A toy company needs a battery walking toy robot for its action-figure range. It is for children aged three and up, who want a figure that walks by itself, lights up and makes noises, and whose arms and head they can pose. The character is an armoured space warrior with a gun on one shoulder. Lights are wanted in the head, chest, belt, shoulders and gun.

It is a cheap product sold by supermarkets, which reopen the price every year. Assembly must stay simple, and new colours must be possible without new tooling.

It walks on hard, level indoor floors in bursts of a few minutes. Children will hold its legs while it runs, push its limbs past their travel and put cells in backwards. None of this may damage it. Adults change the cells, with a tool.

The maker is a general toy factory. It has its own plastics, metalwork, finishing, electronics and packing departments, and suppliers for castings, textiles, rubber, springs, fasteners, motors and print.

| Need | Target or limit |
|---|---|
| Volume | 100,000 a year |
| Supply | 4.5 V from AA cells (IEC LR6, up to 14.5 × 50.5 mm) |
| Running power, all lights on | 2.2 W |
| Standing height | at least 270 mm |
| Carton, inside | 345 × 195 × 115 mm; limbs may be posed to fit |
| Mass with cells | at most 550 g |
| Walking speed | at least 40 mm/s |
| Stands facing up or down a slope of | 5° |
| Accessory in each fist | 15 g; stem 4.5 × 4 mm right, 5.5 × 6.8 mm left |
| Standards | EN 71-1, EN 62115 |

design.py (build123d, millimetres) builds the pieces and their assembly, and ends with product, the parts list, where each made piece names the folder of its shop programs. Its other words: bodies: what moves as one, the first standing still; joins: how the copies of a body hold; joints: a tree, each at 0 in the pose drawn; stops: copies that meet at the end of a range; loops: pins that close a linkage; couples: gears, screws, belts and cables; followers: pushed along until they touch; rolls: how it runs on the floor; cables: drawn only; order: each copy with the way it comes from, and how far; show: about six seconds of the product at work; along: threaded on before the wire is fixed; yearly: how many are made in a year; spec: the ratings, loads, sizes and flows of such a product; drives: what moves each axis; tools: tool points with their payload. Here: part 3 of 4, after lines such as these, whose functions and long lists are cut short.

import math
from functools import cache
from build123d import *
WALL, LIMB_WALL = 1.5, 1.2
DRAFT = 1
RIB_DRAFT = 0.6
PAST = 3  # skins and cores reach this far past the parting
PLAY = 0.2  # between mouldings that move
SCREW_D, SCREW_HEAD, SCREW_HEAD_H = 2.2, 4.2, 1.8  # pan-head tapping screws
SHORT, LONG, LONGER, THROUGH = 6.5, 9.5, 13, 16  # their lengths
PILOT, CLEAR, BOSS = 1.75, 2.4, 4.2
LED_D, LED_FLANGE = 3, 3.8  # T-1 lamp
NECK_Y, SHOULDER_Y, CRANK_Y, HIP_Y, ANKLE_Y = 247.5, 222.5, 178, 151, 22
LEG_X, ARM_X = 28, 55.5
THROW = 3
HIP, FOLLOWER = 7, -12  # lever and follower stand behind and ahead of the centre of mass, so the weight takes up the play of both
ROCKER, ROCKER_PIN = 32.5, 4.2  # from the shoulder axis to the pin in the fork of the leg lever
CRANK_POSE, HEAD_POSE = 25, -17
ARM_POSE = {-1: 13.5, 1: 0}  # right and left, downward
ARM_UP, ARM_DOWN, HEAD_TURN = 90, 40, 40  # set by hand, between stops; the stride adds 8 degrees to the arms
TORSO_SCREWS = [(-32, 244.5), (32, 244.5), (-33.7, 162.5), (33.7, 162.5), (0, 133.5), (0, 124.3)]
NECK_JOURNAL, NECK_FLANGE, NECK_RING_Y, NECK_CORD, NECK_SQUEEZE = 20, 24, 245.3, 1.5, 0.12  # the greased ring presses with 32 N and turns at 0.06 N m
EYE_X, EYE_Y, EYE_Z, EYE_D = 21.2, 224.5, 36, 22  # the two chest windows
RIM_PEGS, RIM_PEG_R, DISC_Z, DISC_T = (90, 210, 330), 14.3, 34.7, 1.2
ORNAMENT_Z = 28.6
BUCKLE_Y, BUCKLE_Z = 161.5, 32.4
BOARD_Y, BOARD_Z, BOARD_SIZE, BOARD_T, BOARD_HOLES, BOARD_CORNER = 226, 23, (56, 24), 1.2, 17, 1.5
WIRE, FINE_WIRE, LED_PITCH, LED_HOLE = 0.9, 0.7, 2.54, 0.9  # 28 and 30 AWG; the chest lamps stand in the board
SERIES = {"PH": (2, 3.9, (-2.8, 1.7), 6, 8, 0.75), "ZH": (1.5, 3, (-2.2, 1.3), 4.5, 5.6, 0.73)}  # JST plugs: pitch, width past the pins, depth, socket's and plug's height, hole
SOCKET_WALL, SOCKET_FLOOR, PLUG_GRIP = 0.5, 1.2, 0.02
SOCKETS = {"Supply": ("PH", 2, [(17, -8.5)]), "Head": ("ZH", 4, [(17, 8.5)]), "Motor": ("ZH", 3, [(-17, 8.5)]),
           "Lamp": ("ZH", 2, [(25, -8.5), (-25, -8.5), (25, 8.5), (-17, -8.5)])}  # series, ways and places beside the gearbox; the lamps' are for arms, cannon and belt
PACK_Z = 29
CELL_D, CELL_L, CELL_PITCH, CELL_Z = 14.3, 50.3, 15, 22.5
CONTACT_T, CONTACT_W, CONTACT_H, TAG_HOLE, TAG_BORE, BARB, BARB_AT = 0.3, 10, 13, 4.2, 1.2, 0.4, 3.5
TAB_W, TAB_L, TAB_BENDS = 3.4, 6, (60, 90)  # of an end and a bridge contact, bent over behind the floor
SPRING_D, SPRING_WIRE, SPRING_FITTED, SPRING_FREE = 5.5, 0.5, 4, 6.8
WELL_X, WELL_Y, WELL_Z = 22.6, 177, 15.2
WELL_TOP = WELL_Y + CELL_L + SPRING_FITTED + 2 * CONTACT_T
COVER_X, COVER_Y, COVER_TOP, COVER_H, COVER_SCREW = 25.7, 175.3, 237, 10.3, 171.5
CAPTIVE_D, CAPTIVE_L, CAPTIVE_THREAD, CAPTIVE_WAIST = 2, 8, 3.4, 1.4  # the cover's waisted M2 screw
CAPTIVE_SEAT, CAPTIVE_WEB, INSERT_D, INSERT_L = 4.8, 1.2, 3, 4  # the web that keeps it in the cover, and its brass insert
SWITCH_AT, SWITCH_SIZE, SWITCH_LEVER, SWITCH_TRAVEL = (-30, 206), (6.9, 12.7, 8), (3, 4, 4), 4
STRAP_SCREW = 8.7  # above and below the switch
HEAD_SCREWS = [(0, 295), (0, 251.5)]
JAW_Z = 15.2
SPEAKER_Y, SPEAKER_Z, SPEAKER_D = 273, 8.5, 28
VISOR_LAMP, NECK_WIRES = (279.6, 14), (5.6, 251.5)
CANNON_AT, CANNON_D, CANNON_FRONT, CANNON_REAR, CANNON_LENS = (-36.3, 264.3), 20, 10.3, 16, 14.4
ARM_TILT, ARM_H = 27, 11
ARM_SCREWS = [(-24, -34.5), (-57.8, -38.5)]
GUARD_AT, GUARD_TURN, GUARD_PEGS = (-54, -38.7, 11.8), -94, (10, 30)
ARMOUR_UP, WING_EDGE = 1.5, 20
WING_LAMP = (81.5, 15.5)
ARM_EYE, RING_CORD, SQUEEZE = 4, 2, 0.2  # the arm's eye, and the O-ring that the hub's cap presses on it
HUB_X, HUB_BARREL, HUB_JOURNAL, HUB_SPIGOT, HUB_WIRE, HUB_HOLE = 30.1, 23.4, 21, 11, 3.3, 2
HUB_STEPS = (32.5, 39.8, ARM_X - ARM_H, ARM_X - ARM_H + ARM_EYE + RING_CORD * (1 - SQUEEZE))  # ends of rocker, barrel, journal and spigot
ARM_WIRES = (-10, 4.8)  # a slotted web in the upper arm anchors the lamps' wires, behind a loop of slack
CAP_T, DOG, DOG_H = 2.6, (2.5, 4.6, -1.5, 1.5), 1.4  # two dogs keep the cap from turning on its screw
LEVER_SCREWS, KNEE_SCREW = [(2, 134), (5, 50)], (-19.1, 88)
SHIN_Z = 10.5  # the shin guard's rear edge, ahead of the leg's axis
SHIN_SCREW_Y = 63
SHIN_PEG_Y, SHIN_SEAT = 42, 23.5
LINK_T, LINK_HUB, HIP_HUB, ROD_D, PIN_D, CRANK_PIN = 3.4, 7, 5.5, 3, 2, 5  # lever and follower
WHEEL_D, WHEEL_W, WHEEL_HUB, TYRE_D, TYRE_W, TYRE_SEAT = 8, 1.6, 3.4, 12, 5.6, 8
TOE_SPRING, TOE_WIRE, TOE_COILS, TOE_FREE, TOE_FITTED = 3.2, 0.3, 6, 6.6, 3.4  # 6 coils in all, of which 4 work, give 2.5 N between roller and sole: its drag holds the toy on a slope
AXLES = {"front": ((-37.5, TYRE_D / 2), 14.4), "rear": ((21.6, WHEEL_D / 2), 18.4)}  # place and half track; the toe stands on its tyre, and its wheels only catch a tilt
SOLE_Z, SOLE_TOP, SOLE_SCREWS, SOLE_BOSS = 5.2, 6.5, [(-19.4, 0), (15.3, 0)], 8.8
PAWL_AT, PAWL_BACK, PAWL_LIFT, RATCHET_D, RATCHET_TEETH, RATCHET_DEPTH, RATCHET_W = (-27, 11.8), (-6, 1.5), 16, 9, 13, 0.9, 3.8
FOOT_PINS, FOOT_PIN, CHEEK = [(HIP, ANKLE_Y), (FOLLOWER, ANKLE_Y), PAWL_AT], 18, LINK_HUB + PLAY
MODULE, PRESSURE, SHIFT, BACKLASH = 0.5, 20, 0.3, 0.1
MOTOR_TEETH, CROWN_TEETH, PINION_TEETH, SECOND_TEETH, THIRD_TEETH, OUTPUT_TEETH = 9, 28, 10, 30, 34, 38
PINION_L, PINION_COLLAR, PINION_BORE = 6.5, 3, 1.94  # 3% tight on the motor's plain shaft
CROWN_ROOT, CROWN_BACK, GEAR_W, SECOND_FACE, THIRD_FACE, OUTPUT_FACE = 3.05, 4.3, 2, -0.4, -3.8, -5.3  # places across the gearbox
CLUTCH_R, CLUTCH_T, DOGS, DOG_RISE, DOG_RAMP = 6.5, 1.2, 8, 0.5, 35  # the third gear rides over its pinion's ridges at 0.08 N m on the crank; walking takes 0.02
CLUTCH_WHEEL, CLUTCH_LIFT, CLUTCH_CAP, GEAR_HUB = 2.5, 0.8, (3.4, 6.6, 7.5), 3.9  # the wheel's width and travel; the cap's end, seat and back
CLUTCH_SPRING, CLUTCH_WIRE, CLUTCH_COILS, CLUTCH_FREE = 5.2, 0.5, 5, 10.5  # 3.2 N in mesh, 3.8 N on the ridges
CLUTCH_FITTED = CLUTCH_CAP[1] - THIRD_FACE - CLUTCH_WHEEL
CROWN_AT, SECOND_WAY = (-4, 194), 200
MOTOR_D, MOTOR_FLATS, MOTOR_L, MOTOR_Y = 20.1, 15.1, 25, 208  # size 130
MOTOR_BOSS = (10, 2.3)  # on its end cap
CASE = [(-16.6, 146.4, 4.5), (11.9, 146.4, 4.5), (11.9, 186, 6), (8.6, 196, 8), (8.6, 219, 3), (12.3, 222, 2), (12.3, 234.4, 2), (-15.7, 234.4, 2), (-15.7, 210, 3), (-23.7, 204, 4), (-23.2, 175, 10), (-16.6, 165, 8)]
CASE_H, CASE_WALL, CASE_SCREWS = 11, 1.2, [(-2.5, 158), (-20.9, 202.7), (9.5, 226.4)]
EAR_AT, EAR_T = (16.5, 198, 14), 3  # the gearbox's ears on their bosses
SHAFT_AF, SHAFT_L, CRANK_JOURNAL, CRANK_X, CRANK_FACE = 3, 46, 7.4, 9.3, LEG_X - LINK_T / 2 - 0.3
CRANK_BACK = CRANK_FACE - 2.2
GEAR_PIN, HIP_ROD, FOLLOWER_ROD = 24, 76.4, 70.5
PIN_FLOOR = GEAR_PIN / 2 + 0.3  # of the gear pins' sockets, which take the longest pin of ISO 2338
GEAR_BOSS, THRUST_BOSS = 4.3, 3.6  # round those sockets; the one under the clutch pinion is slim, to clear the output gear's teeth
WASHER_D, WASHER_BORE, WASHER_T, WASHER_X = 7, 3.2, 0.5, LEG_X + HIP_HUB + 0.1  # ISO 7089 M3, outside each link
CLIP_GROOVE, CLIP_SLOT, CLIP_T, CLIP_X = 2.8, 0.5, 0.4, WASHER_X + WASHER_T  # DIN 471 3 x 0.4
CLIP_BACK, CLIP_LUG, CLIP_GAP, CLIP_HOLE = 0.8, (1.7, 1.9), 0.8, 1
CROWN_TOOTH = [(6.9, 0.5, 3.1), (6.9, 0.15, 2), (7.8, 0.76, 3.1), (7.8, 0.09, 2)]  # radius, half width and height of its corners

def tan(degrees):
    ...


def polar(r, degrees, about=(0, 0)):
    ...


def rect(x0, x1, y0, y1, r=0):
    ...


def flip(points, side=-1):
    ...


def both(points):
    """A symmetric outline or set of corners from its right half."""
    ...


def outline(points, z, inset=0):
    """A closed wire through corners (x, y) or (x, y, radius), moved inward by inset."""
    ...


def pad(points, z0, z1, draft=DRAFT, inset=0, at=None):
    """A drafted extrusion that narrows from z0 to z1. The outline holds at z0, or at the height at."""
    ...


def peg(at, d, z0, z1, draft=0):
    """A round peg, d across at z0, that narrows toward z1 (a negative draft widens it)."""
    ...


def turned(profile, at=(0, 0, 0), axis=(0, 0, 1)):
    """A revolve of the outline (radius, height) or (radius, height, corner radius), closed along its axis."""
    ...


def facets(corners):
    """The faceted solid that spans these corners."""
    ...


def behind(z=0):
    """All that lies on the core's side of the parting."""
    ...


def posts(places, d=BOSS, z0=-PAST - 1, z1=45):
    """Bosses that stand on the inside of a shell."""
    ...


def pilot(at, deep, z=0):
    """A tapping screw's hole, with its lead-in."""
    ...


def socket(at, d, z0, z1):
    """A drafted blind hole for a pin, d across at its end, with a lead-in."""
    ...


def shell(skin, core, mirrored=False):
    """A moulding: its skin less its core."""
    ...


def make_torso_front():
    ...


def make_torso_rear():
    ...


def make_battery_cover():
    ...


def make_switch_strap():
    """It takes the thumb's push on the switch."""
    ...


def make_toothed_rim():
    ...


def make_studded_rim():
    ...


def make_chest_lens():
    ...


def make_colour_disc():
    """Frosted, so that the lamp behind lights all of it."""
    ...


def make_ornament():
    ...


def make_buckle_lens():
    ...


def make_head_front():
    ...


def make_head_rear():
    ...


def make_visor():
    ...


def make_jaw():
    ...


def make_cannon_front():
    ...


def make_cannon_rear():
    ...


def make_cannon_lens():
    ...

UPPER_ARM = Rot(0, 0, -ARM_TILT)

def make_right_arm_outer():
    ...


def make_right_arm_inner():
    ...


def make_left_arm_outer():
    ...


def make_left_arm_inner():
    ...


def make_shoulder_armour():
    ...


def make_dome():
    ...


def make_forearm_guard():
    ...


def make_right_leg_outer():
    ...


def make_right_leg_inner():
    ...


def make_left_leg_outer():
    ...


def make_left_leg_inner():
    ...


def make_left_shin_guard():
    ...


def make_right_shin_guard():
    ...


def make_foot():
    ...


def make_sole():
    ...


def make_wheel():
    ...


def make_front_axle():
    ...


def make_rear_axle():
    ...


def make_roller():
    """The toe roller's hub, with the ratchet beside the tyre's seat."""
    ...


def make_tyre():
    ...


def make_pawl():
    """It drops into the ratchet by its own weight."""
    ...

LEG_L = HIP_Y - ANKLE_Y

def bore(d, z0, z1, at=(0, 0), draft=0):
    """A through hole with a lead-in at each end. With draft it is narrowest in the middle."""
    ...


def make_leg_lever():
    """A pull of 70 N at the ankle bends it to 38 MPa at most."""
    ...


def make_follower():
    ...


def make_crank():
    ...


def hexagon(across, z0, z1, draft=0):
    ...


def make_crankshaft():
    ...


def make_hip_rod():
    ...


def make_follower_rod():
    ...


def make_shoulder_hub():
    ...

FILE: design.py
def make_hub_cap():
    with BuildPart() as cap:
        Cylinder(HUB_SPIGOT / 2 + RING_CORD + 0.3, CAP_T, align=(Align.CENTER, Align.CENTER, Align.MIN))
        Hole(CLEAR / 2)
        add(bore(HUB_HOLE, 0, CAP_T, (0, -HUB_WIRE)), mode=Mode.SUBTRACT)
        add([pad(flip(rect(*DOG, 0.4), s), -1, DOG_H + PLAY, 0, -PLAY / 2) for s in (-1, 1)], mode=Mode.SUBTRACT)
    return cap.part


# ======== Gearbox
def third_axis():
    """The third gear meshes with both the second and the output gear."""
    a, b, gap = MODULE * (PINION_TEETH + OUTPUT_TEETH) / 2, MODULE * (PINION_TEETH + THIRD_TEETH) / 2, math.dist(CRANK_AT, SECOND_AT)
    return polar(a, bearing(CRANK_AT, SECOND_AT) + math.degrees(math.acos((a * a + gap * gap - b * b) / (2 * a * gap))), CRANK_AT)


def bearing(a, b):
    return math.degrees(math.atan2(b[1] - a[1], b[0] - a[0]))


CRANK_AT = (0, CRANK_Y)
SECOND_AT = polar(MODULE * (PINION_TEETH + SECOND_TEETH) / 2, SECOND_WAY, CROWN_AT)
THIRD_AT = third_axis()
GEAR_SPANS = [(CROWN_AT, -0.9, 8.3), (SECOND_AT, -4.1, 5), (THIRD_AT, -9, CLUTCH_CAP[2])]  # each gear's ends on its pin
END_PLAY = [(PLAY, 0.05), (PLAY, PLAY), (0, 0)]  # at those ends: its teeth push the crown onto its left boss, and the clutch spring fills its room


def teeth(count, shift, z0, z1):
    """Involute teeth, the first on +x. Pinions are shifted outward and stubbed, wheels are shifted inward and carry the backlash."""
    pitch, involute = MODULE * count / 2, lambda angle: math.tan(angle) - angle
    base, tip, root = pitch * math.cos(math.radians(PRESSURE)), pitch + MODULE * (shift + (0.85 if shift > 0 else 1)), pitch - MODULE * (1.25 - shift)
    radii = [max(base, root) + (tip - max(base, root)) * f for f in (0, 0.4, 1)]
    thick = math.pi / 2 + 2 * shift * tan(PRESSURE) - BACKLASH / MODULE * (0.3 if shift > 0 else 1)
    halves = [math.degrees(thick / count + involute(math.radians(PRESSURE)) - involute(math.acos(base / r))) for r in radii]
    edges = []
    for k in range(count):
        rise, fall, after = ([(*polar(r, 360 * (k + step) / count + s * h), z0) for r, h in zip([root, *radii], [halves[0], *halves])] for step, s in ((0, -1), (0, 1), (1, -1)))
        edges += [Edge.make_three_point_arc(*rise[1:]), Edge.make_line(rise[3], fall[3]), Edge.make_three_point_arc(*fall[:0:-1]), Edge.make_line(fall[0], after[0])]
        edges += [Edge.make_line(*rise[:2]), Edge.make_line(*fall[:2])] if root < base else []
    return Solid.extrude(Face(Wire(edges)), (0, 0, z1 - z0))


def make_motor_pinion():
    """A plain collar carries the press fit."""
    with BuildPart() as pinion:
        add([teeth(MOTOR_TEETH, SHIFT + 0.15, 0, PINION_L - PINION_COLLAR), peg((0, 0), 6, PINION_L - PINION_COLLAR, PINION_L, DRAFT)])
        add(bore(PINION_BORE, -1, PINION_L), mode=Mode.SUBTRACT)
    return pinion.part


def make_crown_gear():
    """Its long hub keeps it from tipping out of mesh."""
    _, low, high = GEAR_SPANS[0]
    with BuildPart() as gear:
        add([turned([(7.9, CROWN_ROOT), (7.9, CROWN_BACK), (2.15, CROWN_BACK), (2.1, high)]), teeth(PINION_TEETH, SHIFT, low, CROWN_ROOT)])
        with PolarLocations(0, CROWN_TEETH):
            add(facets([(r, s * half, z) for s in (-1, 1) for r, half, z in CROWN_TOOTH]))
        add(bore(PIN_D + 0.1, low, high), mode=Mode.SUBTRACT)
    return gear.part


def make_second_gear():
    _, low, high = GEAR_SPANS[1]
    with BuildPart() as gear:
        add([teeth(SECOND_TEETH, -SHIFT, SECOND_FACE, SECOND_FACE + GEAR_W), teeth(PINION_TEETH, SHIFT, low, SECOND_FACE), peg((0, 0), GEAR_HUB, SECOND_FACE + GEAR_W, high, RIB_DRAFT)])
        add(bore(PIN_D + 0.15, low, high), mode=Mode.SUBTRACT)
    return gear.part


def dog(more=0):
    """One of the clutch's ridges, with ramps for flanks; with more, its groove."""
    top, foot = 0.2, 0.2 + (DOG_RISE + 0.2) / tan(DOG_RAMP)
    section = both([(foot, THIRD_FACE - 0.2), (top - more / tan(DOG_RAMP), THIRD_FACE + DOG_RISE + more)])
    return Plane.YZ * pad(section, CLUTCH_R - 2.4 - 2 * more, CLUTCH_R - 0.2 + 2 * more, 0)


def make_clutch_pinion():
    low, back = GEAR_SPANS[2][1], THIRD_FACE - CLUTCH_T
    with BuildPart() as pinion:
        add([teeth(PINION_TEETH, SHIFT, low, back), peg((0, 0), 2 * CLUTCH_R, back, THIRD_FACE)])
        with PolarLocations(0, DOGS):
            add(dog())
        add(bore(PIN_D + 0.15, low, THIRD_FACE), mode=Mode.SUBTRACT)
    return pinion.part


def make_third_gear():
    """It slides on its pin, and the spring holds its grooves on the pinion's ridges."""
    back, high = THIRD_FACE + CLUTCH_WHEEL, CLUTCH_CAP[0] - CLUTCH_LIFT
    with BuildPart() as gear:
        add([teeth(THIRD_TEETH, -SHIFT, THIRD_FACE, back), peg((0, 0), GEAR_HUB + 0.1, back, high, RIB_DRAFT)])
        with PolarLocations(0, DOGS):
            add(dog(0.1), mode=Mode.SUBTRACT)
        add(bore(PIN_D + 0.15, THIRD_FACE, high), mode=Mode.SUBTRACT)
    return gear.part


def make_clutch_spring():
    return coil(CLUTCH_SPRING, CLUTCH_WIRE, CLUTCH_FITTED)


def make_clutch_cap():
    """It seats the spring, runs against the gearbox's boss, and ends the third gear's lift."""
    end, seat, back = CLUTCH_CAP
    with BuildPart() as cap:
        add(turned([(GEAR_HUB / 2, end), (GEAR_HUB / 2 + 0.05, seat), (CLUTCH_SPRING / 2 + 0.3, seat), (CLUTCH_SPRING / 2 + 0.3, back)]))
        add(bore(PIN_D + 0.15, end, back), mode=Mode.SUBTRACT)
    return cap.part


def make_output_gear():
    """Its hub fills the room between the two cranks."""
    end = CRANK_X - PLAY
    with BuildPart() as gear:
        add([teeth(OUTPUT_TEETH, -SHIFT, -end, OUTPUT_FACE), peg((0, 0), 5.6, OUTPUT_FACE, end, RIB_DRAFT)])
        with BuildSketch(Plane.XZ):  # a recess leaves a web between hub and rim
            Polygon((3, -end), (7.4, -end), (7.3, OUTPUT_FACE - WALL), (3.1, OUTPUT_FACE - WALL), align=None)
        revolve(axis=Axis.Z, mode=Mode.SUBTRACT)
        add([hexagon(SHAFT_AF - 0.06, -end - 1, OUTPUT_FACE), hexagon(SHAFT_AF - 0.06, OUTPUT_FACE, end + 1, -RIB_DRAFT)], mode=Mode.SUBTRACT)
    return gear.part


RODS, ROD_BOSS = [(HIP, HIP_Y), (FOLLOWER, HIP_Y)], LEG_X - HIP_HUB - PLAY

@cache
def case_skin(side):
    x, y, z = EAR_AT
    with BuildPart() as skin:
        add(pad(CASE, -PAST, CASE_H, DRAFT, at=0))
        add([peg(at, 6.2, CASE_H - 1, ROD_BOSS, DRAFT) for at in RODS] + [peg(CRANK_AT, CRANK_JOURNAL + 3.6, CASE_H - 1, CRANK_BACK - PLAY, DRAFT)] + [peg(at, GEAR_BOSS, CASE_H - 1, PIN_FLOOR + CASE_WALL, DRAFT) for at, _, _ in GEAR_SPANS])
        add(pad(rect(-z, EAR_T - z, y - 4.5, y + 4.5), CASE_H - 1, x + 3.5, RIB_DRAFT, at=x))  # the ear
        add([pad(rect(-z - 1, EAR_T - z + 1, y - CLEAR / 2, y + CLEAR / 2), x + 5, x - CLEAR / 2, RIB_DRAFT, at=x - CLEAR / 2), pad(rect(CROWN_AT[0] - 4, CROWN_AT[0] + 4, 214.5, 222.5, 1), 8, 12, 0)], mode=Mode.SUBTRACT)  # its slot, and the motor's vent
        add([peg(CRANK_AT, CRANK_JOURNAL + PLAY, CRANK_BACK, CASE_H - 2, RIB_DRAFT), peg(CRANK_AT, CRANK_JOURNAL + 1.2, CRANK_BACK, CRANK_BACK - 1, 40)], mode=Mode.SUBTRACT)  # the crank's bearing
        add([bore(ROD_D + 0.05, ROD_BOSS - 4.5, ROD_BOSS, at) for at in RODS], mode=Mode.SUBTRACT)
        add([peg(at, CLEAR + 0.2, CASE_H + 0.5, -1, RIB_DRAFT) for at in CASE_SCREWS] if side > 0 else [], mode=Mode.SUBTRACT)
    return skin.part


@cache
def case_core(side):
    x, top = CROWN_AT[0], MOTOR_Y + MOTOR_L
    tips = [(at, high + left if side > 0 else right - low) for (at, low, high), (right, left) in zip(GEAR_SPANS, END_PLAY)]
    with BuildPart() as core:
        add(pad(CASE, -1, CASE_H - CASE_WALL, DRAFT, CASE_WALL, 0))
        add([pad(rect(-19, 9.5, y, y + 1.3), 12, -2, RIB_DRAFT, at=4) for y in (MOTOR_Y - 1.35, 211.5, 223.5)], mode=Mode.SUBTRACT)  # the motor's floor and cradle
        add(posts(CASE_SCREWS, 4.8 if side > 0 else BOSS, z1=12), mode=Mode.SUBTRACT)
        add([turned([(MOTOR_D / 2 + 0.05, MOTOR_Y), (MOTOR_D / 2 + 0.05, top)], (x, 0, 0), (0, 1, 0)) & behind(MOTOR_FLATS / 2 + 0.05), turned([(3.1, MOTOR_Y - 2), (3.1, MOTOR_Y + 1)], (x, 0, 0), (0, 1, 0)),
             pad(rect(x - 8.2, x + 8.2, top - 1, top + 3), -1, 2.6, 2), turned([(MOTOR_BOSS[0] / 2 + 0.3, top - 1), (MOTOR_BOSS[0] / 2 + 0.3, top + 3)], (x, 0, 0), (0, 1, 0)), behind()])
        add([peg(at, THRUST_BOSS if side < 0 and at == THIRD_AT else GEAR_BOSS, tip, 12, -RIB_DRAFT) for at, tip in tips], mode=Mode.SUBTRACT)
        add([socket(at, PIN_D, tip, PIN_FLOOR) for at, tip in tips] + [peg(at, ROD_D + 0.7, CASE_H - 2, ROD_BOSS - 4.4, DRAFT) for at in RODS])
        add([pilot(at, 9.5) for at in CASE_SCREWS] if side < 0 else [])
    return core.part


def make_gearbox_left():
    return shell(case_skin(1), case_core(1))


def make_gearbox_right():
    return shell(case_skin(-1), case_core(-1), True)


# ======== Electrics
def contact_outline(bridge):
    """A barb on each edge holds it in its slot until the tab is bent."""
    tip = (CONTACT_W + CELL_PITCH * bridge) / 2 + 0.04
    edge = [(tip - BARB, 0), (tip - BARB, BARB_AT - 2), (tip, BARB_AT - 0.3), (tip, BARB_AT), (tip - BARB, BARB_AT), (tip - BARB, CONTACT_H, 1.5)]
    return both([(TAB_W / 2, -TAB_L, 0.8), (TAB_W / 2, 0, 0.3), *edge])


def contact_blank(bridge):
    with BuildPart() as plate:
        with BuildSketch():
            add(Face(outline(contact_outline(bridge), 0)))
            if not bridge:
                with Locations((0, -TAG_HOLE)):
                    Circle(TAG_BORE / 2, mode=Mode.SUBTRACT)
        extrude(amount=CONTACT_T)
    return plate.part


def tab_bend(bridge):
    """Where the bend begins, its axis, and the place to which it takes the tab's end."""
    start, angle = CONTACT_T - WALL, TAB_BENDS[bridge]
    centre = Pos(0, start, 2 * CONTACT_T)
    return start, Axis(centre.position, (-1, 0, 0)), centre * Rot(-angle, 0, 0) * centre.inverse() * Pos(0, math.radians(angle) * 1.5 * CONTACT_T, 0)


def contact(bridge):
    """Its tab passes through the well's floor and is bent over behind it."""
    blank, (start, axis, bent) = contact_blank(bridge), tab_bend(bridge)
    end = start - math.radians(TAB_BENDS[bridge]) * 1.5 * CONTACT_T
    with BuildPart() as plate:
        add(blank)
        split(bisect_by=Plane((0, start, 0), z_dir=(0, 1, 0)))
        revolve(plate.faces().sort_by(Axis.Y)[0], axis, TAB_BENDS[bridge])
        add(bent * blank.split(Plane((0, end, 0), z_dir=(0, -1, 0))))
    return plate.part


def make_bridge_contact():
    """The plates are rigid: the coil springs soldered to them do the pressing."""
    return contact(True)


def make_end_contact():
    return contact(False)


def coil(outer, wire, long):
    with BuildPart() as spring:
        Cylinder(outer / 2, long, align=(Align.CENTER, Align.CENTER, Align.MIN))
        Hole(outer / 2 - wire)
    return spring.part


def make_cell_spring():
    return coil(SPRING_D, SPRING_WIRE, SPRING_FITTED)


def pin_row(kind, at=(0, 0)):
    """The pins of a socket that stands there, from the first."""
    series, ways, _ = SOCKETS[kind]
    return [(at[0] + SERIES[series][0] * (k - (ways - 1) / 2), at[1]) for k in range(ways)]


def lamp_holes(side):
    """A chest lamp's cathode and anode on the board, which faces backward."""
    return [(-side * (EYE_X + t * LED_PITCH / 2), EYE_Y - BOARD_Y) for t in (1, -1)]


def make_board():
    with BuildPart() as board:
        with BuildSketch():
            RectangleRounded(*BOARD_SIZE, BOARD_CORNER)
            with Locations((0, -BOARD_HOLES / 2), (0, BOARD_HOLES / 2)):
                Circle(CLEAR / 2, mode=Mode.SUBTRACT)
            with Locations(*lamp_holes(-1), *lamp_holes(1)):
                Circle(LED_HOLE / 2, mode=Mode.SUBTRACT)
            for kind, (series, _, places) in SOCKETS.items():
                with Locations(*[pin for at in places for pin in pin_row(kind, at)]):
                    Circle(SERIES[series][-1] / 2, mode=Mode.SUBTRACT)
        extrude(amount=BOARD_T)
    return board.part


# ======== Bought parts
def make_screw(long=SHORT):
    with BuildPart() as screw:
        add(turned([(0.2, -long), (SCREW_D / 2, 1.76 - long), (SCREW_D / 2, 0), (SCREW_HEAD / 2, 0), (SCREW_HEAD / 2, 1.05), (1.4, SCREW_HEAD_H)]))
        with Locations((0, 0, SCREW_HEAD_H)), PolarLocations(0, 2, 0, 180):
            Box(2.2, 0.5, 2, mode=Mode.SUBTRACT)
    return screw.part


def make_cover_screw():
    """It cuts its way through the cover's web once, and then hangs in it by its waist."""
    r, neck = CAPTIVE_D / 2, CAPTIVE_THREAD - CAPTIVE_L
    with BuildPart() as screw:
        add(turned([(r - 0.25, -CAPTIVE_L), (r, 0.25 - CAPTIVE_L), (r, neck), (CAPTIVE_WAIST / 2, neck), (CAPTIVE_WAIST / 2, 0), (CAPTIVE_D, 0), (CAPTIVE_D, 0.7), (1.2, 1.6)]))
        with Locations((0, 0, 1.6)), PolarLocations(0, 2, 0, 180):
            Box(2, 0.5, 1.8, mode=Mode.SUBTRACT)
    return screw.part


def make_insert():
    with BuildPart() as insert:
        Cylinder(INSERT_D / 2, INSERT_L, align=(Align.CENTER, Align.CENTER, Align.MAX))
        Hole(CAPTIVE_D / 2)
    return insert.part


def make_washer():
    with BuildPart() as washer:
        Cylinder(WASHER_D / 2, WASHER_T, align=(Align.CENTER, Align.CENTER, Align.MIN))
        Hole(WASHER_BORE / 2)
    return washer.part


def make_clip():
    inner, (wide, high) = CLIP_GROOVE / 2, CLIP_LUG
    across = (CLIP_GAP + wide) / 2
    with BuildPart() as clip:
        with BuildSketch():
            with Locations((0, 0.2 * CLIP_BACK)):
                Circle(inner + 0.8 * CLIP_BACK)  # the ring thins toward its lugs
            with Locations(*[(s * across, -0.6 * inner) for s in SIDES]):
                Rectangle(wide, inner + high, align=(Align.CENTER, Align.MAX))
            Circle(inner + high, mode=Mode.INTERSECT)
            Circle(inner, mode=Mode.SUBTRACT)
            Rectangle(CLIP_GAP, 2 * (inner + high), align=(Align.CENTER, Align.MAX), mode=Mode.SUBTRACT)
            with Locations(*[(s * across, -math.sqrt((inner + high - CLIP_HOLE) ** 2 - across**2)) for s in SIDES]):
                Circle(CLIP_HOLE / 2, mode=Mode.SUBTRACT)
        extrude(amount=CLIP_T)
    return clip.part


def housing(kind, inset, z0, z1):
    """A socket's outline, or with inset its pocket and the slot that keys the plug."""
    _, past, (low, high), *_ = SERIES[SOCKETS[kind][0]]
    half = pin_row(kind)[-1][0] + past / 2 - inset
    return pad(both([(half, low + inset), (half, high - inset), (0.6, high - inset), (0.6, high)]) if inset else rect(-half, half, low, high), z0, z1, 0)


def make_socket(kind="Lamp"):
    high = SERIES[SOCKETS[kind][0]][3]
    with BuildPart() as header:
        add([housing(kind, 0, 0, high), *[peg(at, 0.5, 0.5, -3.4) for at in pin_row(kind)]])
        add(housing(kind, SOCKET_WALL, SOCKET_FLOOR, high), mode=Mode.SUBTRACT)
    return header.part


def make_plug(kind="Lamp"):
    rim, high = SERIES[SOCKETS[kind][0]][3:5]
    with BuildPart() as plug:
        add([housing(kind, SOCKET_WALL - PLUG_GRIP, SOCKET_FLOOR, rim), housing(kind, 0, rim, high)])
    return plug.part


def make_pin(long=FOOT_PIN):
    with BuildPart() as pin:
        Cylinder(PIN_D / 2, long, align=(Align.CENTER, Align.CENTER, Align.MIN))
        chamfer(pin.edges().filter_by(GeomType.CIRCLE), 0.2)
    return pin.part


def make_ring(d=HUB_SPIGOT, cord=RING_CORD):
    with BuildPart() as ring:
        Torus((d + cord) / 2, cord / 2)
    return ring.part


def make_toe_spring():
    return coil(TOE_SPRING, TOE_WIRE, TOE_FITTED)


def make_lamp():
    with BuildPart() as lamp:
        add(turned([(LED_FLANGE / 2, 0), (LED_FLANGE / 2, 1), (LED_D / 2, 1), (LED_D / 2, 5.16, 1.45)]))
        with Locations((-1.25, 0, -2), (1.25, 0, -2)):
            Box(0.5, 0.5, 4)
    return lamp.part


def make_cell():
    with BuildPart() as cell:
        add(turned([(CELL_D / 2 - 0.4, 0), (CELL_D / 2, 0.5), (CELL_D / 2, CELL_L - 1.7), (CELL_D / 2 - 0.4, CELL_L - 1.2), (2.55, CELL_L - 1.2), (2.55, CELL_L)]))
    return cell.part


def make_motor():
    with BuildPart() as motor:
        for less, top, long in ((0, 0, MOTOR_L - 5), (1, 5 - MOTOR_L, 5)):  # can and end cap
            with BuildSketch(Plane.XY.offset(top)):
                Circle((MOTOR_D - less) / 2)
                Rectangle(MOTOR_D + 1, MOTOR_FLATS - less, mode=Mode.INTERSECT)
            extrude(amount=-long)
        add([peg((0, 0), 6.1, 0, 1.6), peg((0, 0), MOTOR_BOSS[0], -MOTOR_L, -MOTOR_L - MOTOR_BOSS[1])])
        Cylinder(1.02, 5.2, mode=Mode.SUBTRACT)
        with Locations((-6.6, 0, -MOTOR_L - 1.5), (6.6, 0, -MOTOR_L - 1.5)):
            Box(0.4, 2, 3)
    return motor.part


def make_motor_shaft():
    with BuildPart() as shaft:
        add(turned([(1, -2.5), (1, 8.8), (0.8, 9)]))
    return shaft.part


def make_cable_tie():
    with BuildPart() as tie:
        Cylinder(1.75, 2.5)
        with Locations((2.7, 0)):
            Box(3.2, 3.2, 3.6)
        Hole(0.85)
    return tie.part


def make_capacitor():
    with BuildPart() as disc:
        add(turned([(2.4, -1, 0.8), (2.4, 1, 0.8)]))
        add([pad(flip(rect(2, 6.8, -0.25, 0.25), s), -0.25, 0.25, 0) for s in (-1, 1)] + [pad(flip(rect(6.4, 6.8, -0.25, 0.25), s), -1, 0, 0) for s in (-1, 1)])
    return disc.part


def make_speaker():
    r = SPEAKER_D / 2
    with BuildPart() as basket:
        add(turned([(6.75, -5, 0.5), (6.75, -3.1), (11.4, -3.1), (r - 2.3, -1.1), (r, -1.1), (r, 0), (r - 2, 0), (r - 2, -0.6), (r - 2.8, -0.6), (11, -2.6)]))
        with Locations((0, -8.9, -3.4)):
            Box(5.1, 3.6, 0.6)  # solder pads
    return basket.part


def make_speaker_cone():
    r = SPEAKER_D / 2 - 2
    with BuildPart() as cone:
        add(turned([(0, -0.8), (4.9, -2), (r - 2.7, -0.6), (r - 0.02, -0.6), (r - 0.02, -0.35), (r - 2.7, -0.35), (4.9, -1.75), (0, -0.55)]))
    return cone.part


def make_switch():
    wide, long, high = SWITCH_SIZE
    with BuildPart() as switch:
        Box(wide, long, high, align=(Align.CENTER, Align.CENTER, Align.MAX))
        Box(SWITCH_LEVER[0] + 0.2, SWITCH_LEVER[1] + SWITCH_TRAVEL + 0.2, 2, mode=Mode.SUBTRACT)
        with GridLocations(0, 4.7, 1, 3), Locations((0, 0, -high - 1.6)):
            Box(0.4, 1.2, 3.2)
    return switch.part


def make_switch_lever():
    with BuildPart() as lever, Locations((0, -SWITCH_TRAVEL / 2, -0.95)):
        Box(*SWITCH_LEVER[:2], SWITCH_LEVER[2] + 0.95, align=(Align.CENTER, Align.CENTER, Align.MIN))
    return lever.part


FRONT, SIDE = Location(Plane.XZ), Location(Plane.YZ)
SIDES = {-1: "right", 1: "left"}


def facing(way):
    return Rot(0, 0 if way > 0 else 180, 0)


def on_front(x, y, z):
    return FRONT * Pos(x, y, z)


def on_back(x, y, z):
    return FRONT * Pos(x, y, -z) * facing(-1)


def on_side(at, x=0, turn=0):
    return SIDE * Pos(*at, x) * Rot(0, 0, turn)


def lever_angle(point, beside=0):
    """The lever's angle when the middle of its slot passes through that point, or so far ahead of it."""
    return bearing(RODS[0], point) - math.degrees(math.acos((beside - HIP) / math.dist(RODS[0], point)))


def leg_angle(side):
    """The crank pin in the lever's slot sets the leg; the two cranks are half a turn apart."""
    return lever_angle(polar(THROW, crank_angle(side) + 90, CRANK_AT))


def crank_angle(side):
    return 90 + 90 * side - CRANK_POSE


def rocker_angle(leg):
    """The rocker's pin follows the fork of the lever."""
    ahead, up = polar(1, leg)
    return leg + math.degrees(math.asin((HIP * (ahead - 1) - (SHOULDER_Y - HIP_Y) * up) / ROCKER))


def hub_angle(side):
    return rocker_angle(leg_angle(side))


def meshed(turn, wheel, count, pinion):
    """The angle at which a pinion's tooth stands in a gap of its wheel."""
    way = bearing(wheel, pinion)
    return way + 180 + 180 / PINION_TEETH - (turn - way) * count / PINION_TEETH


THIRD_TURN = meshed(-CRANK_POSE, CRANK_AT, OUTPUT_TEETH, THIRD_AT)
SECOND_TURN = meshed(THIRD_TURN, THIRD_AT, THIRD_TEETH, SECOND_AT)
CROWN_TURN = meshed(SECOND_TURN, SECOND_AT, SECOND_TEETH, CROWN_AT)
MOTOR = Pos(0, CROWN_AT[0], MOTOR_Y) * Rot(0, 0, 90) * Rot(180, 0, 0)
PINION = Pos(0, CROWN_AT[0], MOTOR_Y - 8.7) * Rot(0, 0, 180 / MOTOR_TEETH - (CROWN_TURN - 90) * CROWN_TEETH / MOTOR_TEETH)
HEAD = Rot(0, 0, HEAD_POSE)
SWING = {s: Pos(s * LEG_X, HIP, HIP_Y) * Rot(leg_angle(s), 0, 0) * Pos(0, -HIP, -HIP_Y) for s in SIDES}
LEG_AT = {s: SWING[s] * SIDE for s in SIDES}
SHIN_AT = {s: SWING[s] * on_front(0, 0, SHIN_Z) for s in SIDES}
FOOT_AT = {s: on_side(polar(LEG_L, leg_angle(s) - 90, (0, LEG_L)), s * LEG_X) for s in SIDES}
SOLE_AT = {s: FOOT_AT[s] * Rot(-90, 0, 0) for s in SIDES}
HUB_AT = {s: on_side((0, SHOULDER_Y), 0, hub_angle(s)) * facing(s) for s in SIDES}
ARM_AT = {s: on_side((0, SHOULDER_Y), s * ARM_X, ARM_POSE[s]) for s in SIDES}
ARMOUR_AT = {s: Pos(0, 0, SHOULDER_Y) * Rot(ARM_POSE[s] - ARM_TILT, 0, 0) * Rot(0, 0, 90 - 90 * s) * Pos(0, 0, ARMOUR_UP) for s in SIDES}
SWITCH = on_back(*SWITCH_AT, PACK_Z - WALL)
BOARD = on_back(0, BOARD_Y, -BOARD_Z)
PLUG_AT = {kind: [BOARD * Pos(*at, BOARD_T) for at in places] for kind, (_, _, places) in SOCKETS.items()}
CANNON_LENS_AT = on_front(*CANNON_AT, CANNON_FRONT - WALL - 1.1)
LAMPS = {"Visor lamp": HEAD * on_front(0, VISOR_LAMP[0] + 1, VISOR_LAMP[1]) * Rot(90, 0, 0), "Cannon lamp": CANNON_LENS_AT * Pos(0, 0, -0.2), "Belt lamp": on_front(0, BUCKLE_Y, BUCKLE_Z - WALL - 1)}
DOME_LAMP = {s: ARM_AT[s] * UPPER_ARM * facing(s) * Pos(0, 0, ARM_H - WALL - 1) for s in SIDES}
TIES = [*[HEAD * Pos(s * NECK_WIRES[0], -1.35, NECK_WIRES[1] + 2.45) * facing(s) for s in SIDES], *[ARM_AT[s] * UPPER_ARM * Pos(0, ARM_WIRES[0] + 2.45, s * ARM_WIRES[1]) * Rot(90, 0, 0) for s in SIDES]]
WELL_ENDS = {1: Pos(0, WELL_Z, WELL_Y) * Rot(0, 0, 0), -1: Pos(0, WELL_Z, WELL_TOP) * facing(-1)}  # bottom and top, each facing the cells
CELLS = [(1, -CELL_PITCH), (-1, 0), (1, CELL_PITCH)]  # the end that holds each cell's spring, and its place

if __name__ == "__main__":
    short_screw, long_screw, leg_screw, case_screw = (make_screw(long) for long in (SHORT, LONG, LONGER, THROUGH))
    lamp, cell, spring, ring, wheel, roller, tyre, pawl = make_lamp(), make_cell(), make_cell_spring(), make_ring(), make_wheel(), make_roller(), make_tyre(), make_pawl()
    chest_lens, colour_disc, dome, armour, guard = make_chest_lens(), make_colour_disc(), make_dome(), make_shoulder_armour(), make_forearm_guard()
    hub, hub_cap, crank, lever, follower = make_shoulder_hub(), make_hub_cap(), make_crank(), make_leg_lever(), make_follower()
    foot, sole, bridge, end_contact, tie = make_foot(), make_sole(), make_bridge_contact(), make_end_contact(), make_cable_tie()
    foot_pin, gear_pin, front_axle, rear_axle = make_pin(), make_pin(GEAR_PIN), make_front_axle(), make_rear_axle()
    washer, clip, toe_spring, lamp_socket, lamp_plug = make_washer(), make_clip(), make_toe_spring(), make_socket(), make_plug()
    assembly = Compound(children=[
        FRONT * make_torso_front(),  # Torso front-1
        FRONT * make_torso_rear(),  # Torso rear-1
        Pos(0, PACK_Z, 0) * FRONT * make_battery_cover(),  # Battery cover-1
        on_front(-EYE_X, EYE_Y, EYE_Z) * make_toothed_rim(),  # Toothed rim-1
        on_front(EYE_X, EYE_Y, EYE_Z) * make_studded_rim(),  # Studded rim-1
        *[on_front(s * EYE_X, EYE_Y, EYE_Z) * chest_lens for s in SIDES],  # Chest lens
        *[on_front(s * EYE_X, EYE_Y, DISC_Z) * colour_disc for s in SIDES],  # Colour disc
        *[on_front(s * EYE_X, EYE_Y, BOARD_Z) * lamp for s in SIDES],  # Chest lamp
        on_front(0, 0, ORNAMENT_Z) * make_ornament(),  # Ornament-1
        on_front(0, 0, BUCKLE_Z) * make_buckle_lens(),  # Buckle lens-1
        LAMPS["Belt lamp"] * lamp,  # Belt lamp-1
        *[on_back(*at, WALL * (2 if k == 0 else 1)) * long_screw for k, at in enumerate(TORSO_SCREWS)],  # Torso screw
        on_back(0, COVER_SCREW, PACK_Z + CAPTIVE_SEAT) * make_cover_screw(),  # Cover screw-1
        on_back(0, COVER_SCREW, PACK_Z) * make_insert(),  # Cover insert-1
        BOARD * make_board(),  # Board-1
        *[BOARD * Pos(0, s * BOARD_HOLES / 2, BOARD_T) * short_screw for s in SIDES],  # Board screw
        PLUG_AT["Supply"][0] * make_socket("Supply"),  # Supply socket-1
        PLUG_AT["Supply"][0] * make_plug("Supply"),  # Supply plug-1
        PLUG_AT["Head"][0] * make_socket("Head"),  # Head socket-1
        PLUG_AT["Head"][0] * make_plug("Head"),  # Head plug-1
        PLUG_AT["Motor"][0] * make_socket("Motor"),  # Motor socket-1
        PLUG_AT["Motor"][0] * make_plug("Motor"),  # Motor plug-1
        *[place * lamp_socket for place in PLUG_AT["Lamp"]],  # Lamp socket
        *[place * lamp_plug for place in PLUG_AT["Lamp"]],  # Lamp plug
        SWITCH * make_switch(),  # Switch-1
        SWITCH * make_switch_lever(),  # Switch lever-1
        SWITCH * Pos(0, 0, -SWITCH_SIZE[2] - WALL) * make_switch_strap(),  # Switch strap-1
        *[SWITCH * Pos(0, s * STRAP_SCREW, -SWITCH_SIZE[2] - WALL) * facing(-1) * short_screw for s in SIDES],  # Strap screw
        *[WELL_ENDS[end] * Pos(CELL_PITCH / 2, 0, 0) * bridge for end in (1, -1)],  # Bridge contact
        *[WELL_ENDS[end] * Pos(-CELL_PITCH, 0, 0) * end_contact for end in (1, -1)],  # End contact
        *[WELL_ENDS[end] * Pos(x, CELL_Z - WELL_Z, CONTACT_T) * spring for end, x in CELLS],  # Cell spring
        *[WELL_ENDS[end] * Pos(x, CELL_Z - WELL_Z, CONTACT_T + SPRING_FITTED) * cell for end, x in CELLS],  # Cell
        HEAD * FRONT * make_head_front(),  # Head front-1
        HEAD * FRONT * make_head_rear(),  # Head rear-1
        HEAD * FRONT * make_visor(),  # Visor-1
        HEAD * on_front(0, 0, JAW_Z) * make_jaw(),  # Jaw-1
        LAMPS["Visor lamp"] * lamp,  # Visor lamp-1
        HEAD * on_back(0, SPEAKER_Y, SPEAKER_Z) * make_speaker(),  # Speaker-1
        HEAD * on_back(0, SPEAKER_Y, SPEAKER_Z) * make_speaker_cone(),  # Speaker cone-1
        *[HEAD * on_back(*at, WALL) * long_screw for at in HEAD_SCREWS],  # Head screw
        *[place * tie for place in TIES],  # Cable tie
        Pos(0, 0, NECK_RING_Y) * make_ring(NECK_JOURNAL, NECK_CORD),  # Neck ring-1
        FRONT * make_cannon_front(),  # Cannon front-1
        FRONT * make_cannon_rear(),  # Cannon rear-1
        CANNON_LENS_AT * make_cannon_lens(),  # Cannon lens-1
        LAMPS["Cannon lamp"] * lamp,  # Cannon lamp-1
        ARM_AT[-1] * make_right_arm_outer(),  # Right arm outer-1
        ARM_AT[-1] * make_right_arm_inner(),  # Right arm inner-1
        ARM_AT[1] * make_left_arm_outer(),  # Left arm outer-1
        ARM_AT[1] * make_left_arm_inner(),  # Left arm inner-1
        *[ARM_AT[s] * Pos(*at, -s * WALL) * facing(-s) * long_screw for s in SIDES for at in ARM_SCREWS],  # Arm screw
        *[ARMOUR_AT[s] * armour for s in SIDES],  # Shoulder armour
        *[ARMOUR_AT[s] * Pos(WING_LAMP[0], 0, WING_LAMP[1] + 1) * Rot(180, 0, 90) * lamp for s in SIDES],  # Wing lamp
        *[ARM_AT[s] * UPPER_ARM * facing(s) * Pos(0, 0, ARM_H + 0.3) * dome for s in SIDES],  # Dome
        *[DOME_LAMP[s] * lamp for s in SIDES],  # Dome lamp
        *[ARM_AT[s] * Pos(*GUARD_AT[:2], s * GUARD_AT[2]) * Rot(0, 0, GUARD_TURN) * facing(s) * guard for s in SIDES],  # Forearm guard
        *[HUB_AT[s] * hub for s in SIDES],  # Shoulder hub
        *[HUB_AT[s] * Pos(0, 0, (HUB_STEPS[2] + ARM_EYE + HUB_STEPS[3]) / 2) * ring for s in SIDES],  # Friction ring
        *[HUB_AT[s] * Pos(0, 0, HUB_STEPS[3]) * hub_cap for s in SIDES],  # Hub cap
        *[HUB_AT[s] * Pos(0, 0, HUB_STEPS[3] + CAP_T) * long_screw for s in SIDES],  # Hub screw
        SIDE * make_gearbox_left(),  # Gearbox left-1
        SIDE * make_gearbox_right(),  # Gearbox right-1
        *[on_side(at, CASE_H) * case_screw for at in CASE_SCREWS],  # Gearbox screw
        *[on_back(s * EAR_AT[0], EAR_AT[1], EAR_T - EAR_AT[2]) * long_screw for s in SIDES],  # Ear screw
        MOTOR * make_motor(),  # Motor-1
        MOTOR * make_motor_shaft(),  # Motor shaft-1
        Pos(0, CROWN_AT[0], MOTOR_Y + MOTOR_L + 4) * Rot(0, 0, 90) * make_capacitor(),  # Capacitor-1
        PINION * make_motor_pinion(),  # Motor pinion-1
        on_side(CROWN_AT, 0, CROWN_TURN) * make_crown_gear(),  # Crown gear-1
        on_side(SECOND_AT, 0, SECOND_TURN) * make_second_gear(),  # Second gear-1
        on_side(THIRD_AT, 0, THIRD_TURN) * make_third_gear(),  # Third gear-1
        on_side(THIRD_AT, 0, THIRD_TURN) * make_clutch_pinion(),  # Clutch pinion-1
        on_side(THIRD_AT, THIRD_FACE + CLUTCH_WHEEL) * make_clutch_spring(),  # Clutch spring-1
        on_side(THIRD_AT) * make_clutch_cap(),  # Clutch cap-1
        on_side(CRANK_AT, 0, -CRANK_POSE) * make_output_gear(),  # Output gear-1
        on_side(CRANK_AT, 0, -CRANK_POSE) * make_crankshaft(),  # Crankshaft-1
        *[on_side(at, -GEAR_PIN / 2) * gear_pin for at, _, _ in GEAR_SPANS],  # Gear pin
        *[on_side(CRANK_AT, 0, crank_angle(s)) * facing(s) * crank for s in SIDES],  # Crank
        on_side(RODS[0]) * make_hip_rod(),  # Hip rod-1
        on_side(RODS[1]) * make_follower_rod(),  # Follower rod-1
        *[on_side(at, s * WASHER_X) * facing(s) * washer for s in SIDES for at in RODS],  # Rod washer
        *[on_side(at, s * CLIP_X) * facing(s) * clip for s in SIDES for at in RODS],  # Rod clip
        *[on_side(RODS[0], s * LEG_X, leg_angle(s)) * lever for s in SIDES],  # Leg lever
        *[on_side(RODS[1], s * LEG_X, leg_angle(s)) * follower for s in SIDES],  # Follower
        LEG_AT[-1] * make_right_leg_outer(),  # Right leg outer-1
        LEG_AT[-1] * make_right_leg_inner(),  # Right leg inner-1
        LEG_AT[1] * make_left_leg_outer(),  # Left leg outer-1
        LEG_AT[1] * make_left_leg_inner(),  # Left leg inner-1
        *[LEG_AT[s] * Pos(*at, -s * (WALL + LINK_T / 2)) * facing(-s) * leg_screw for s in SIDES for at in LEVER_SCREWS],  # Leg screw
        *[LEG_AT[s] * Pos(*KNEE_SCREW, -s * WALL) * facing(-s) * short_screw for s in SIDES],  # Knee screw
        SHIN_AT[-1] * make_right_shin_guard(),  # Right shin guard-1
        SHIN_AT[1] * make_left_shin_guard(),  # Left shin guard-1
        *[SHIN_AT[s] * Pos(0, SHIN_SCREW_Y, SHIN_SEAT - SHIN_Z + 4) * long_screw for s in SIDES],  # Shin screw
        *[SOLE_AT[s] * foot for s in SIDES],  # Foot
        *[SOLE_AT[s] * sole for s in SIDES],  # Sole
        *[SOLE_AT[s] * Pos(*at, SOLE_BOSS - WALL) * facing(-1) * long_screw for s in SIDES for at in SOLE_SCREWS],  # Sole screw
        *[FOOT_AT[s] * Pos(*at, -FOOT_PIN / 2) * foot_pin for s in SIDES for at in FOOT_PINS],  # Foot pin
        *[FOOT_AT[s] * Pos(*AXLES["front"][0]) * front_axle for s in SIDES],  # Front axle
        *[FOOT_AT[s] * Pos(*AXLES["rear"][0]) * rear_axle for s in SIDES],  # Rear axle
        *[FOOT_AT[s] * Pos(*at, t * track) * facing(t) * wheel for s in SIDES for at, track in AXLES.values() for t in SIDES],  # Wheel
        *[FOOT_AT[s] * Pos(*AXLES["front"][0]) * roller for s in SIDES],  # Roller
        *[FOOT_AT[s] * Pos(*AXLES["front"][0]) * tyre for s in SIDES],  # Tyre
        *[FOOT_AT[s] * Pos(*AXLES["front"][0], -TYRE_W / 2 - TOE_FITTED) * toe_spring for s in SIDES],  # Toe spring
        *[FOOT_AT[s] * Pos(*PAWL_AT) * pawl for s in SIDES],  # Pawl
    ])


# ======== The product
def spot(place, *point):
    return [round(v, 3) for v in (place * Pos(*point)).position]


def heading(place, *way):
    return [round(v, 5) for v in (place * Pos(*way)).position - place.position]


def put(copies, way=None, travel=30):
    return {"put": copies if isinstance(copies, list) else [copies], **({"from": way, "travel": travel} if way else {})}


def copies(name, first, count=1):
    return [f"{name}-{first + k}" for k in range(count)]


def folder(name):
    return name.lower().replace(" ", "_")


def moulded(material, finish, *names):
    return {name: {"folder": folder(name), "material": material, "finish": finish} for name in names}


def bought(what, *names, **more):
    return {name: {"bought": what, **more} for name in names}


def hinge(name, on, moves, at, axis=(1, 0, 0), **more):
    return {"name": name, "type": "hinge", "on": on, "moves": moves, "at": list(at), "axis": list(axis), **more}


BLUE, LIME, YELLOW, BLACK, WHITE = "#1673cc plastic", "#a8e034 plastic", "#fcb92c plastic", "#1e1e1e plastic", "#f0eee6 plastic"
LEFT, RIGHT, AHEAD, BACKWARD, UP, DOWN = [1, 0, 0], [-1, 0, 0], [0, -1, 0], [0, 1, 0], [0, 0, 1], [0, 0, -1]
STRIDE = [lever_angle(CRANK_AT, s * THROW) for s in SIDES]  # 6.4 degrees each way: 57 mm a turn of the crank, of which play and ratchets leave 50

pieces = {
    **moulded("ABS", BLUE, "Torso front", "Torso rear", "Cannon front", "Cannon rear", "Shoulder armour", "Forearm guard", "Right shin guard", "Left shin guard"),
    **moulded("ABS", LIME, *[f"{side} {limb} {half}" for side in ("Right", "Left") for limb in ("arm", "leg") for half in ("outer", "inner")], "Foot", "Sole"),
    **moulded("ABS", YELLOW, "Head front", "Head rear", "Jaw"),
    **moulded("ABS", BLACK, "Battery cover", "Gearbox left", "Gearbox right"),
    **moulded("ABS", "#d4d6d8 paint", "Toothed rim", "Studded rim", "Ornament"),
    **moulded("ABS", WHITE, "Leg lever", "Follower", "Hub cap", "Switch strap"),
    **moulded("PC", "clear", "Chest lens", "Colour disc", "Buckle lens", "Visor", "Cannon lens", "Dome"),
    **moulded("acetal (POM)", WHITE, "Motor pinion", "Crown gear", "Second gear", "Third gear", "Clutch pinion", "Clutch cap", "Output gear", "Crank", "Shoulder hub", "Pawl"),
    **moulded("acetal (POM)", BLACK, "Wheel", "Roller"),
    **moulded("TPE", "black rubber", "Tyre"),

    "Crankshaft": {"folder": "crankshaft", "material": "free-cutting steel 11SMnPb30", "finish": "steel"},
    **{name: {"folder": folder(name), "material": "bolt steel 23MnB4", "finish": "zinc steel"} for name in ("Hip rod", "Follower rod")},
    **{name: {"folder": folder(name), "material": "cold-heading steel C10C", "finish": "zinc steel"} for name in ("Front axle", "Rear axle")},
    "Bridge contact": {"folder": "bridge_contact", "material": "steel DC01", "finish": "nickel", "set": True},
    "End contact": {"folder": "end_contact", "material": "steel DC01", "finish": "nickel", "set": True},
    "Cell spring": {"folder": "cell_spring", "material": "spring steel", "finish": "nickel"},
    "Clutch spring": {"folder": "clutch_spring", "material": "spring steel", "finish": "steel"},
    "Board": {"folder": "board", "material": "FR4", "finish": "green"},
    **bought(f"TAPPING {SCREW_D}x{SHORT}", "Strap screw", "Board screw", "Knee screw"),
    **bought(f"captive pan-head screw M{CAPTIVE_D} x {CAPTIVE_L}, waisted, thread {CAPTIVE_THREAD} long", "Cover screw", material="steel", finish="zinc steel", grams=0.25,
             threads=[{"male": True, "d": CAPTIVE_D, "pitch": 0.4, "from": [0, 0, CAPTIVE_THREAD - CAPTIVE_L], "to": [0, 0, -CAPTIVE_L]}]),
    **bought(f"INSERT M{CAPTIVE_D}x{INSERT_L}", "Cover insert"),
    **bought(f"ISO7089 M{ROD_D}", "Rod washer"),
    **bought(f"shaft circlip DIN 471 {ROD_D} x {CLIP_T}, groove {CLIP_GROOVE} x {CLIP_SLOT}", "Rod clip", material="spring steel", finish="blackened spring steel", grams=0.031, flexible=True),
    **{f"{kind} {part}": {"bought": f"JST {series} keyed {part}, {ways} ways, {2 if series == 'PH' else 1} A", "material": "PA66, tinned brass contacts", "finish": WHITE, "grams": 0.04 * ways * (2 if series == "PH" else 1)}
       for kind, (series, ways, _) in SOCKETS.items() for part in ("socket", "plug")},
    **bought(f"TAPPING {SCREW_D}x{LONG}", "Torso screw", "Head screw", "Arm screw", "Shin screw", "Sole screw", "Hub screw", "Ear screw"),
    **bought(f"TAPPING {SCREW_D}x{LONGER}", "Leg screw"),
    **bought(f"TAPPING {SCREW_D}x{THROUGH}", "Gearbox screw"),
    **bought(f"ISO2338 {PIN_D}x{GEAR_PIN}", "Gear pin"),
    **bought(f"ISO2338 {PIN_D}x{FOOT_PIN}", "Foot pin"),
    **bought("cable tie 2.5 x 100, cut short", "Cable tie", material="PA6", finish=WHITE, grams=0.05),
    **bought(f"ORING {HUB_SPIGOT}x{RING_CORD}", "Friction ring"),
    **bought(f"ORING {NECK_JOURNAL}x{NECK_CORD}", "Neck ring"),
    **bought(f"compression spring {TOE_SPRING} x {TOE_WIRE}, {TOE_COILS} coils, {TOE_FREE} long when free", "Toe spring", material="spring steel", finish="steel", grams=0.03),
    **bought("LED 3", "Chest lamp", "Belt lamp", "Visor lamp", "Cannon lamp", "Wing lamp", "Dome lamp", finish="clear"),
    **bought("CELL AA", "Cell", grams=23),
    **bought("small brushed DC motor 130, 6 V, 12500 rpm", "Motor", material="steel", finish="zinc steel", grams=16.6),
    **bought("small brushed DC motor 130, 6 V, 12500 rpm", "Motor shaft", material="steel", finish="steel", grams=0.27),
    **bought("ceramic disc capacitor 100 nF 50 V", "Capacitor", material="ceramic", finish="#d9772b plastic", grams=0.15),
    **bought("small loudspeaker 28 x 5, 8 ohm, 0.5 W", "Speaker", material="zinc steel", finish="zinc steel", grams=5.3),
    **bought("small loudspeaker 28 x 5, 8 ohm, 0.5 W", "Speaker cone", material="paper or polyester film", finish="black", grams=0.16, flexible=True),
    **bought("slide switch SPDT, 12.7 x 6.9, 4 mm travel, lever 4, 3 A", "Switch", material="zinc steel", finish="blackened steel", grams=1.54),
    **bought("slide switch SPDT, 12.7 x 6.9, 4 mm travel, lever 4, 3 A", "Switch lever", material="pom", finish="#d8261c plastic", grams=0.3),
}
bodies = {
    "torso": ["Torso front-1"],
    "head": ["Head front-1", "Head rear-1", "Visor-1", "Jaw-1", "Visor lamp-1", "Speaker-1", "Speaker cone-1", "Neck ring-1", *copies("Head screw", 1, 2), *copies("Cable tie", 1, 2)],
    "rotor": ["Motor shaft-1", "Motor pinion-1"], "crown gear": ["Crown gear-1"], "second gear": ["Second gear-1"], "third gear": ["Third gear-1", "Clutch pinion-1", "Clutch spring-1", "Clutch cap-1"],
    "crank": ["Crankshaft-1", "Output gear-1", "Crank-1", "Crank-2"], "switch lever": ["Switch lever-1"],
}
joints = [
    hinge("crank", "torso", "crank", (0, *CRANK_AT)), hinge("third gear", "torso", "third gear", (0, *THIRD_AT)), hinge("second gear", "torso", "second gear", (0, *SECOND_AT)),
    hinge("crown gear", "torso", "crown gear", (0, *CROWN_AT)), hinge("rotor", "torso", "rotor", (0, CROWN_AT[0], MOTOR_Y), UP),
    hinge("neck", "torso", "head", (0, 0, NECK_Y), UP, range=[-HEAD_TURN - HEAD_POSE, HEAD_TURN - HEAD_POSE], holds_by=["Neck ring-1", "Torso rear-1"]),
    {"name": "switch", "type": "slide", "on": "torso", "moves": "switch lever", "at": spot(SWITCH, 0, 0, 0), "axis": UP, "range": [0, SWITCH_TRAVEL], "holds_by": ["Switch lever-1", "Switch-1"]},
]
sockets = [name for kind, (_, _, places) in SOCKETS.items() for name in copies(f"{kind} socket", 1, len(places))]
joins = [
    *[[name, "Torso front-1", "glue"] for name in ("Toothed rim-1", "Studded rim-1", "Ornament-1", "Buckle lens-1", "Belt lamp-1", *copies("Colour disc", 1, 2))],
    *[[name, "Head front-1", "glue"] for name in ("Visor-1", "Jaw-1", "Visor lamp-1")], ["Speaker-1", "Head rear-1", "glue"], ["Cover insert-1", "Torso rear-1", "press"],
    ["Cannon lens-1", "Cannon front-1", "glue"], ["Cannon lamp-1", "Cannon lens-1", "glue"], ["Cannon rear-1", "Cannon front-1", "glue"],
    *[[name, "Torso rear-1", "stake"] for name in copies("Bridge contact", 1, 2) + copies("End contact", 1, 2)],
    *[[name, "Board-1", "solder"] for name in sockets + copies("Chest lamp", 1, 2)], *[[name.replace("socket", "plug"), name, "press"] for name in sockets],
    ["Cell spring-1", "End contact-1", "solder"], ["Cell spring-2", "Bridge contact-2", "solder"], ["Cell spring-3", "Bridge contact-1", "solder"],
    ["Capacitor-1", "Motor-1", "solder"], ["Motor pinion-1", "Motor shaft-1", "press"], *[[name, "Crankshaft-1", "press"] for name in ("Output gear-1", "Crank-1", "Crank-2")],
]
loops, stops, followers, rolling, limb_steps, arm_steps = [], [], [], [], [], []
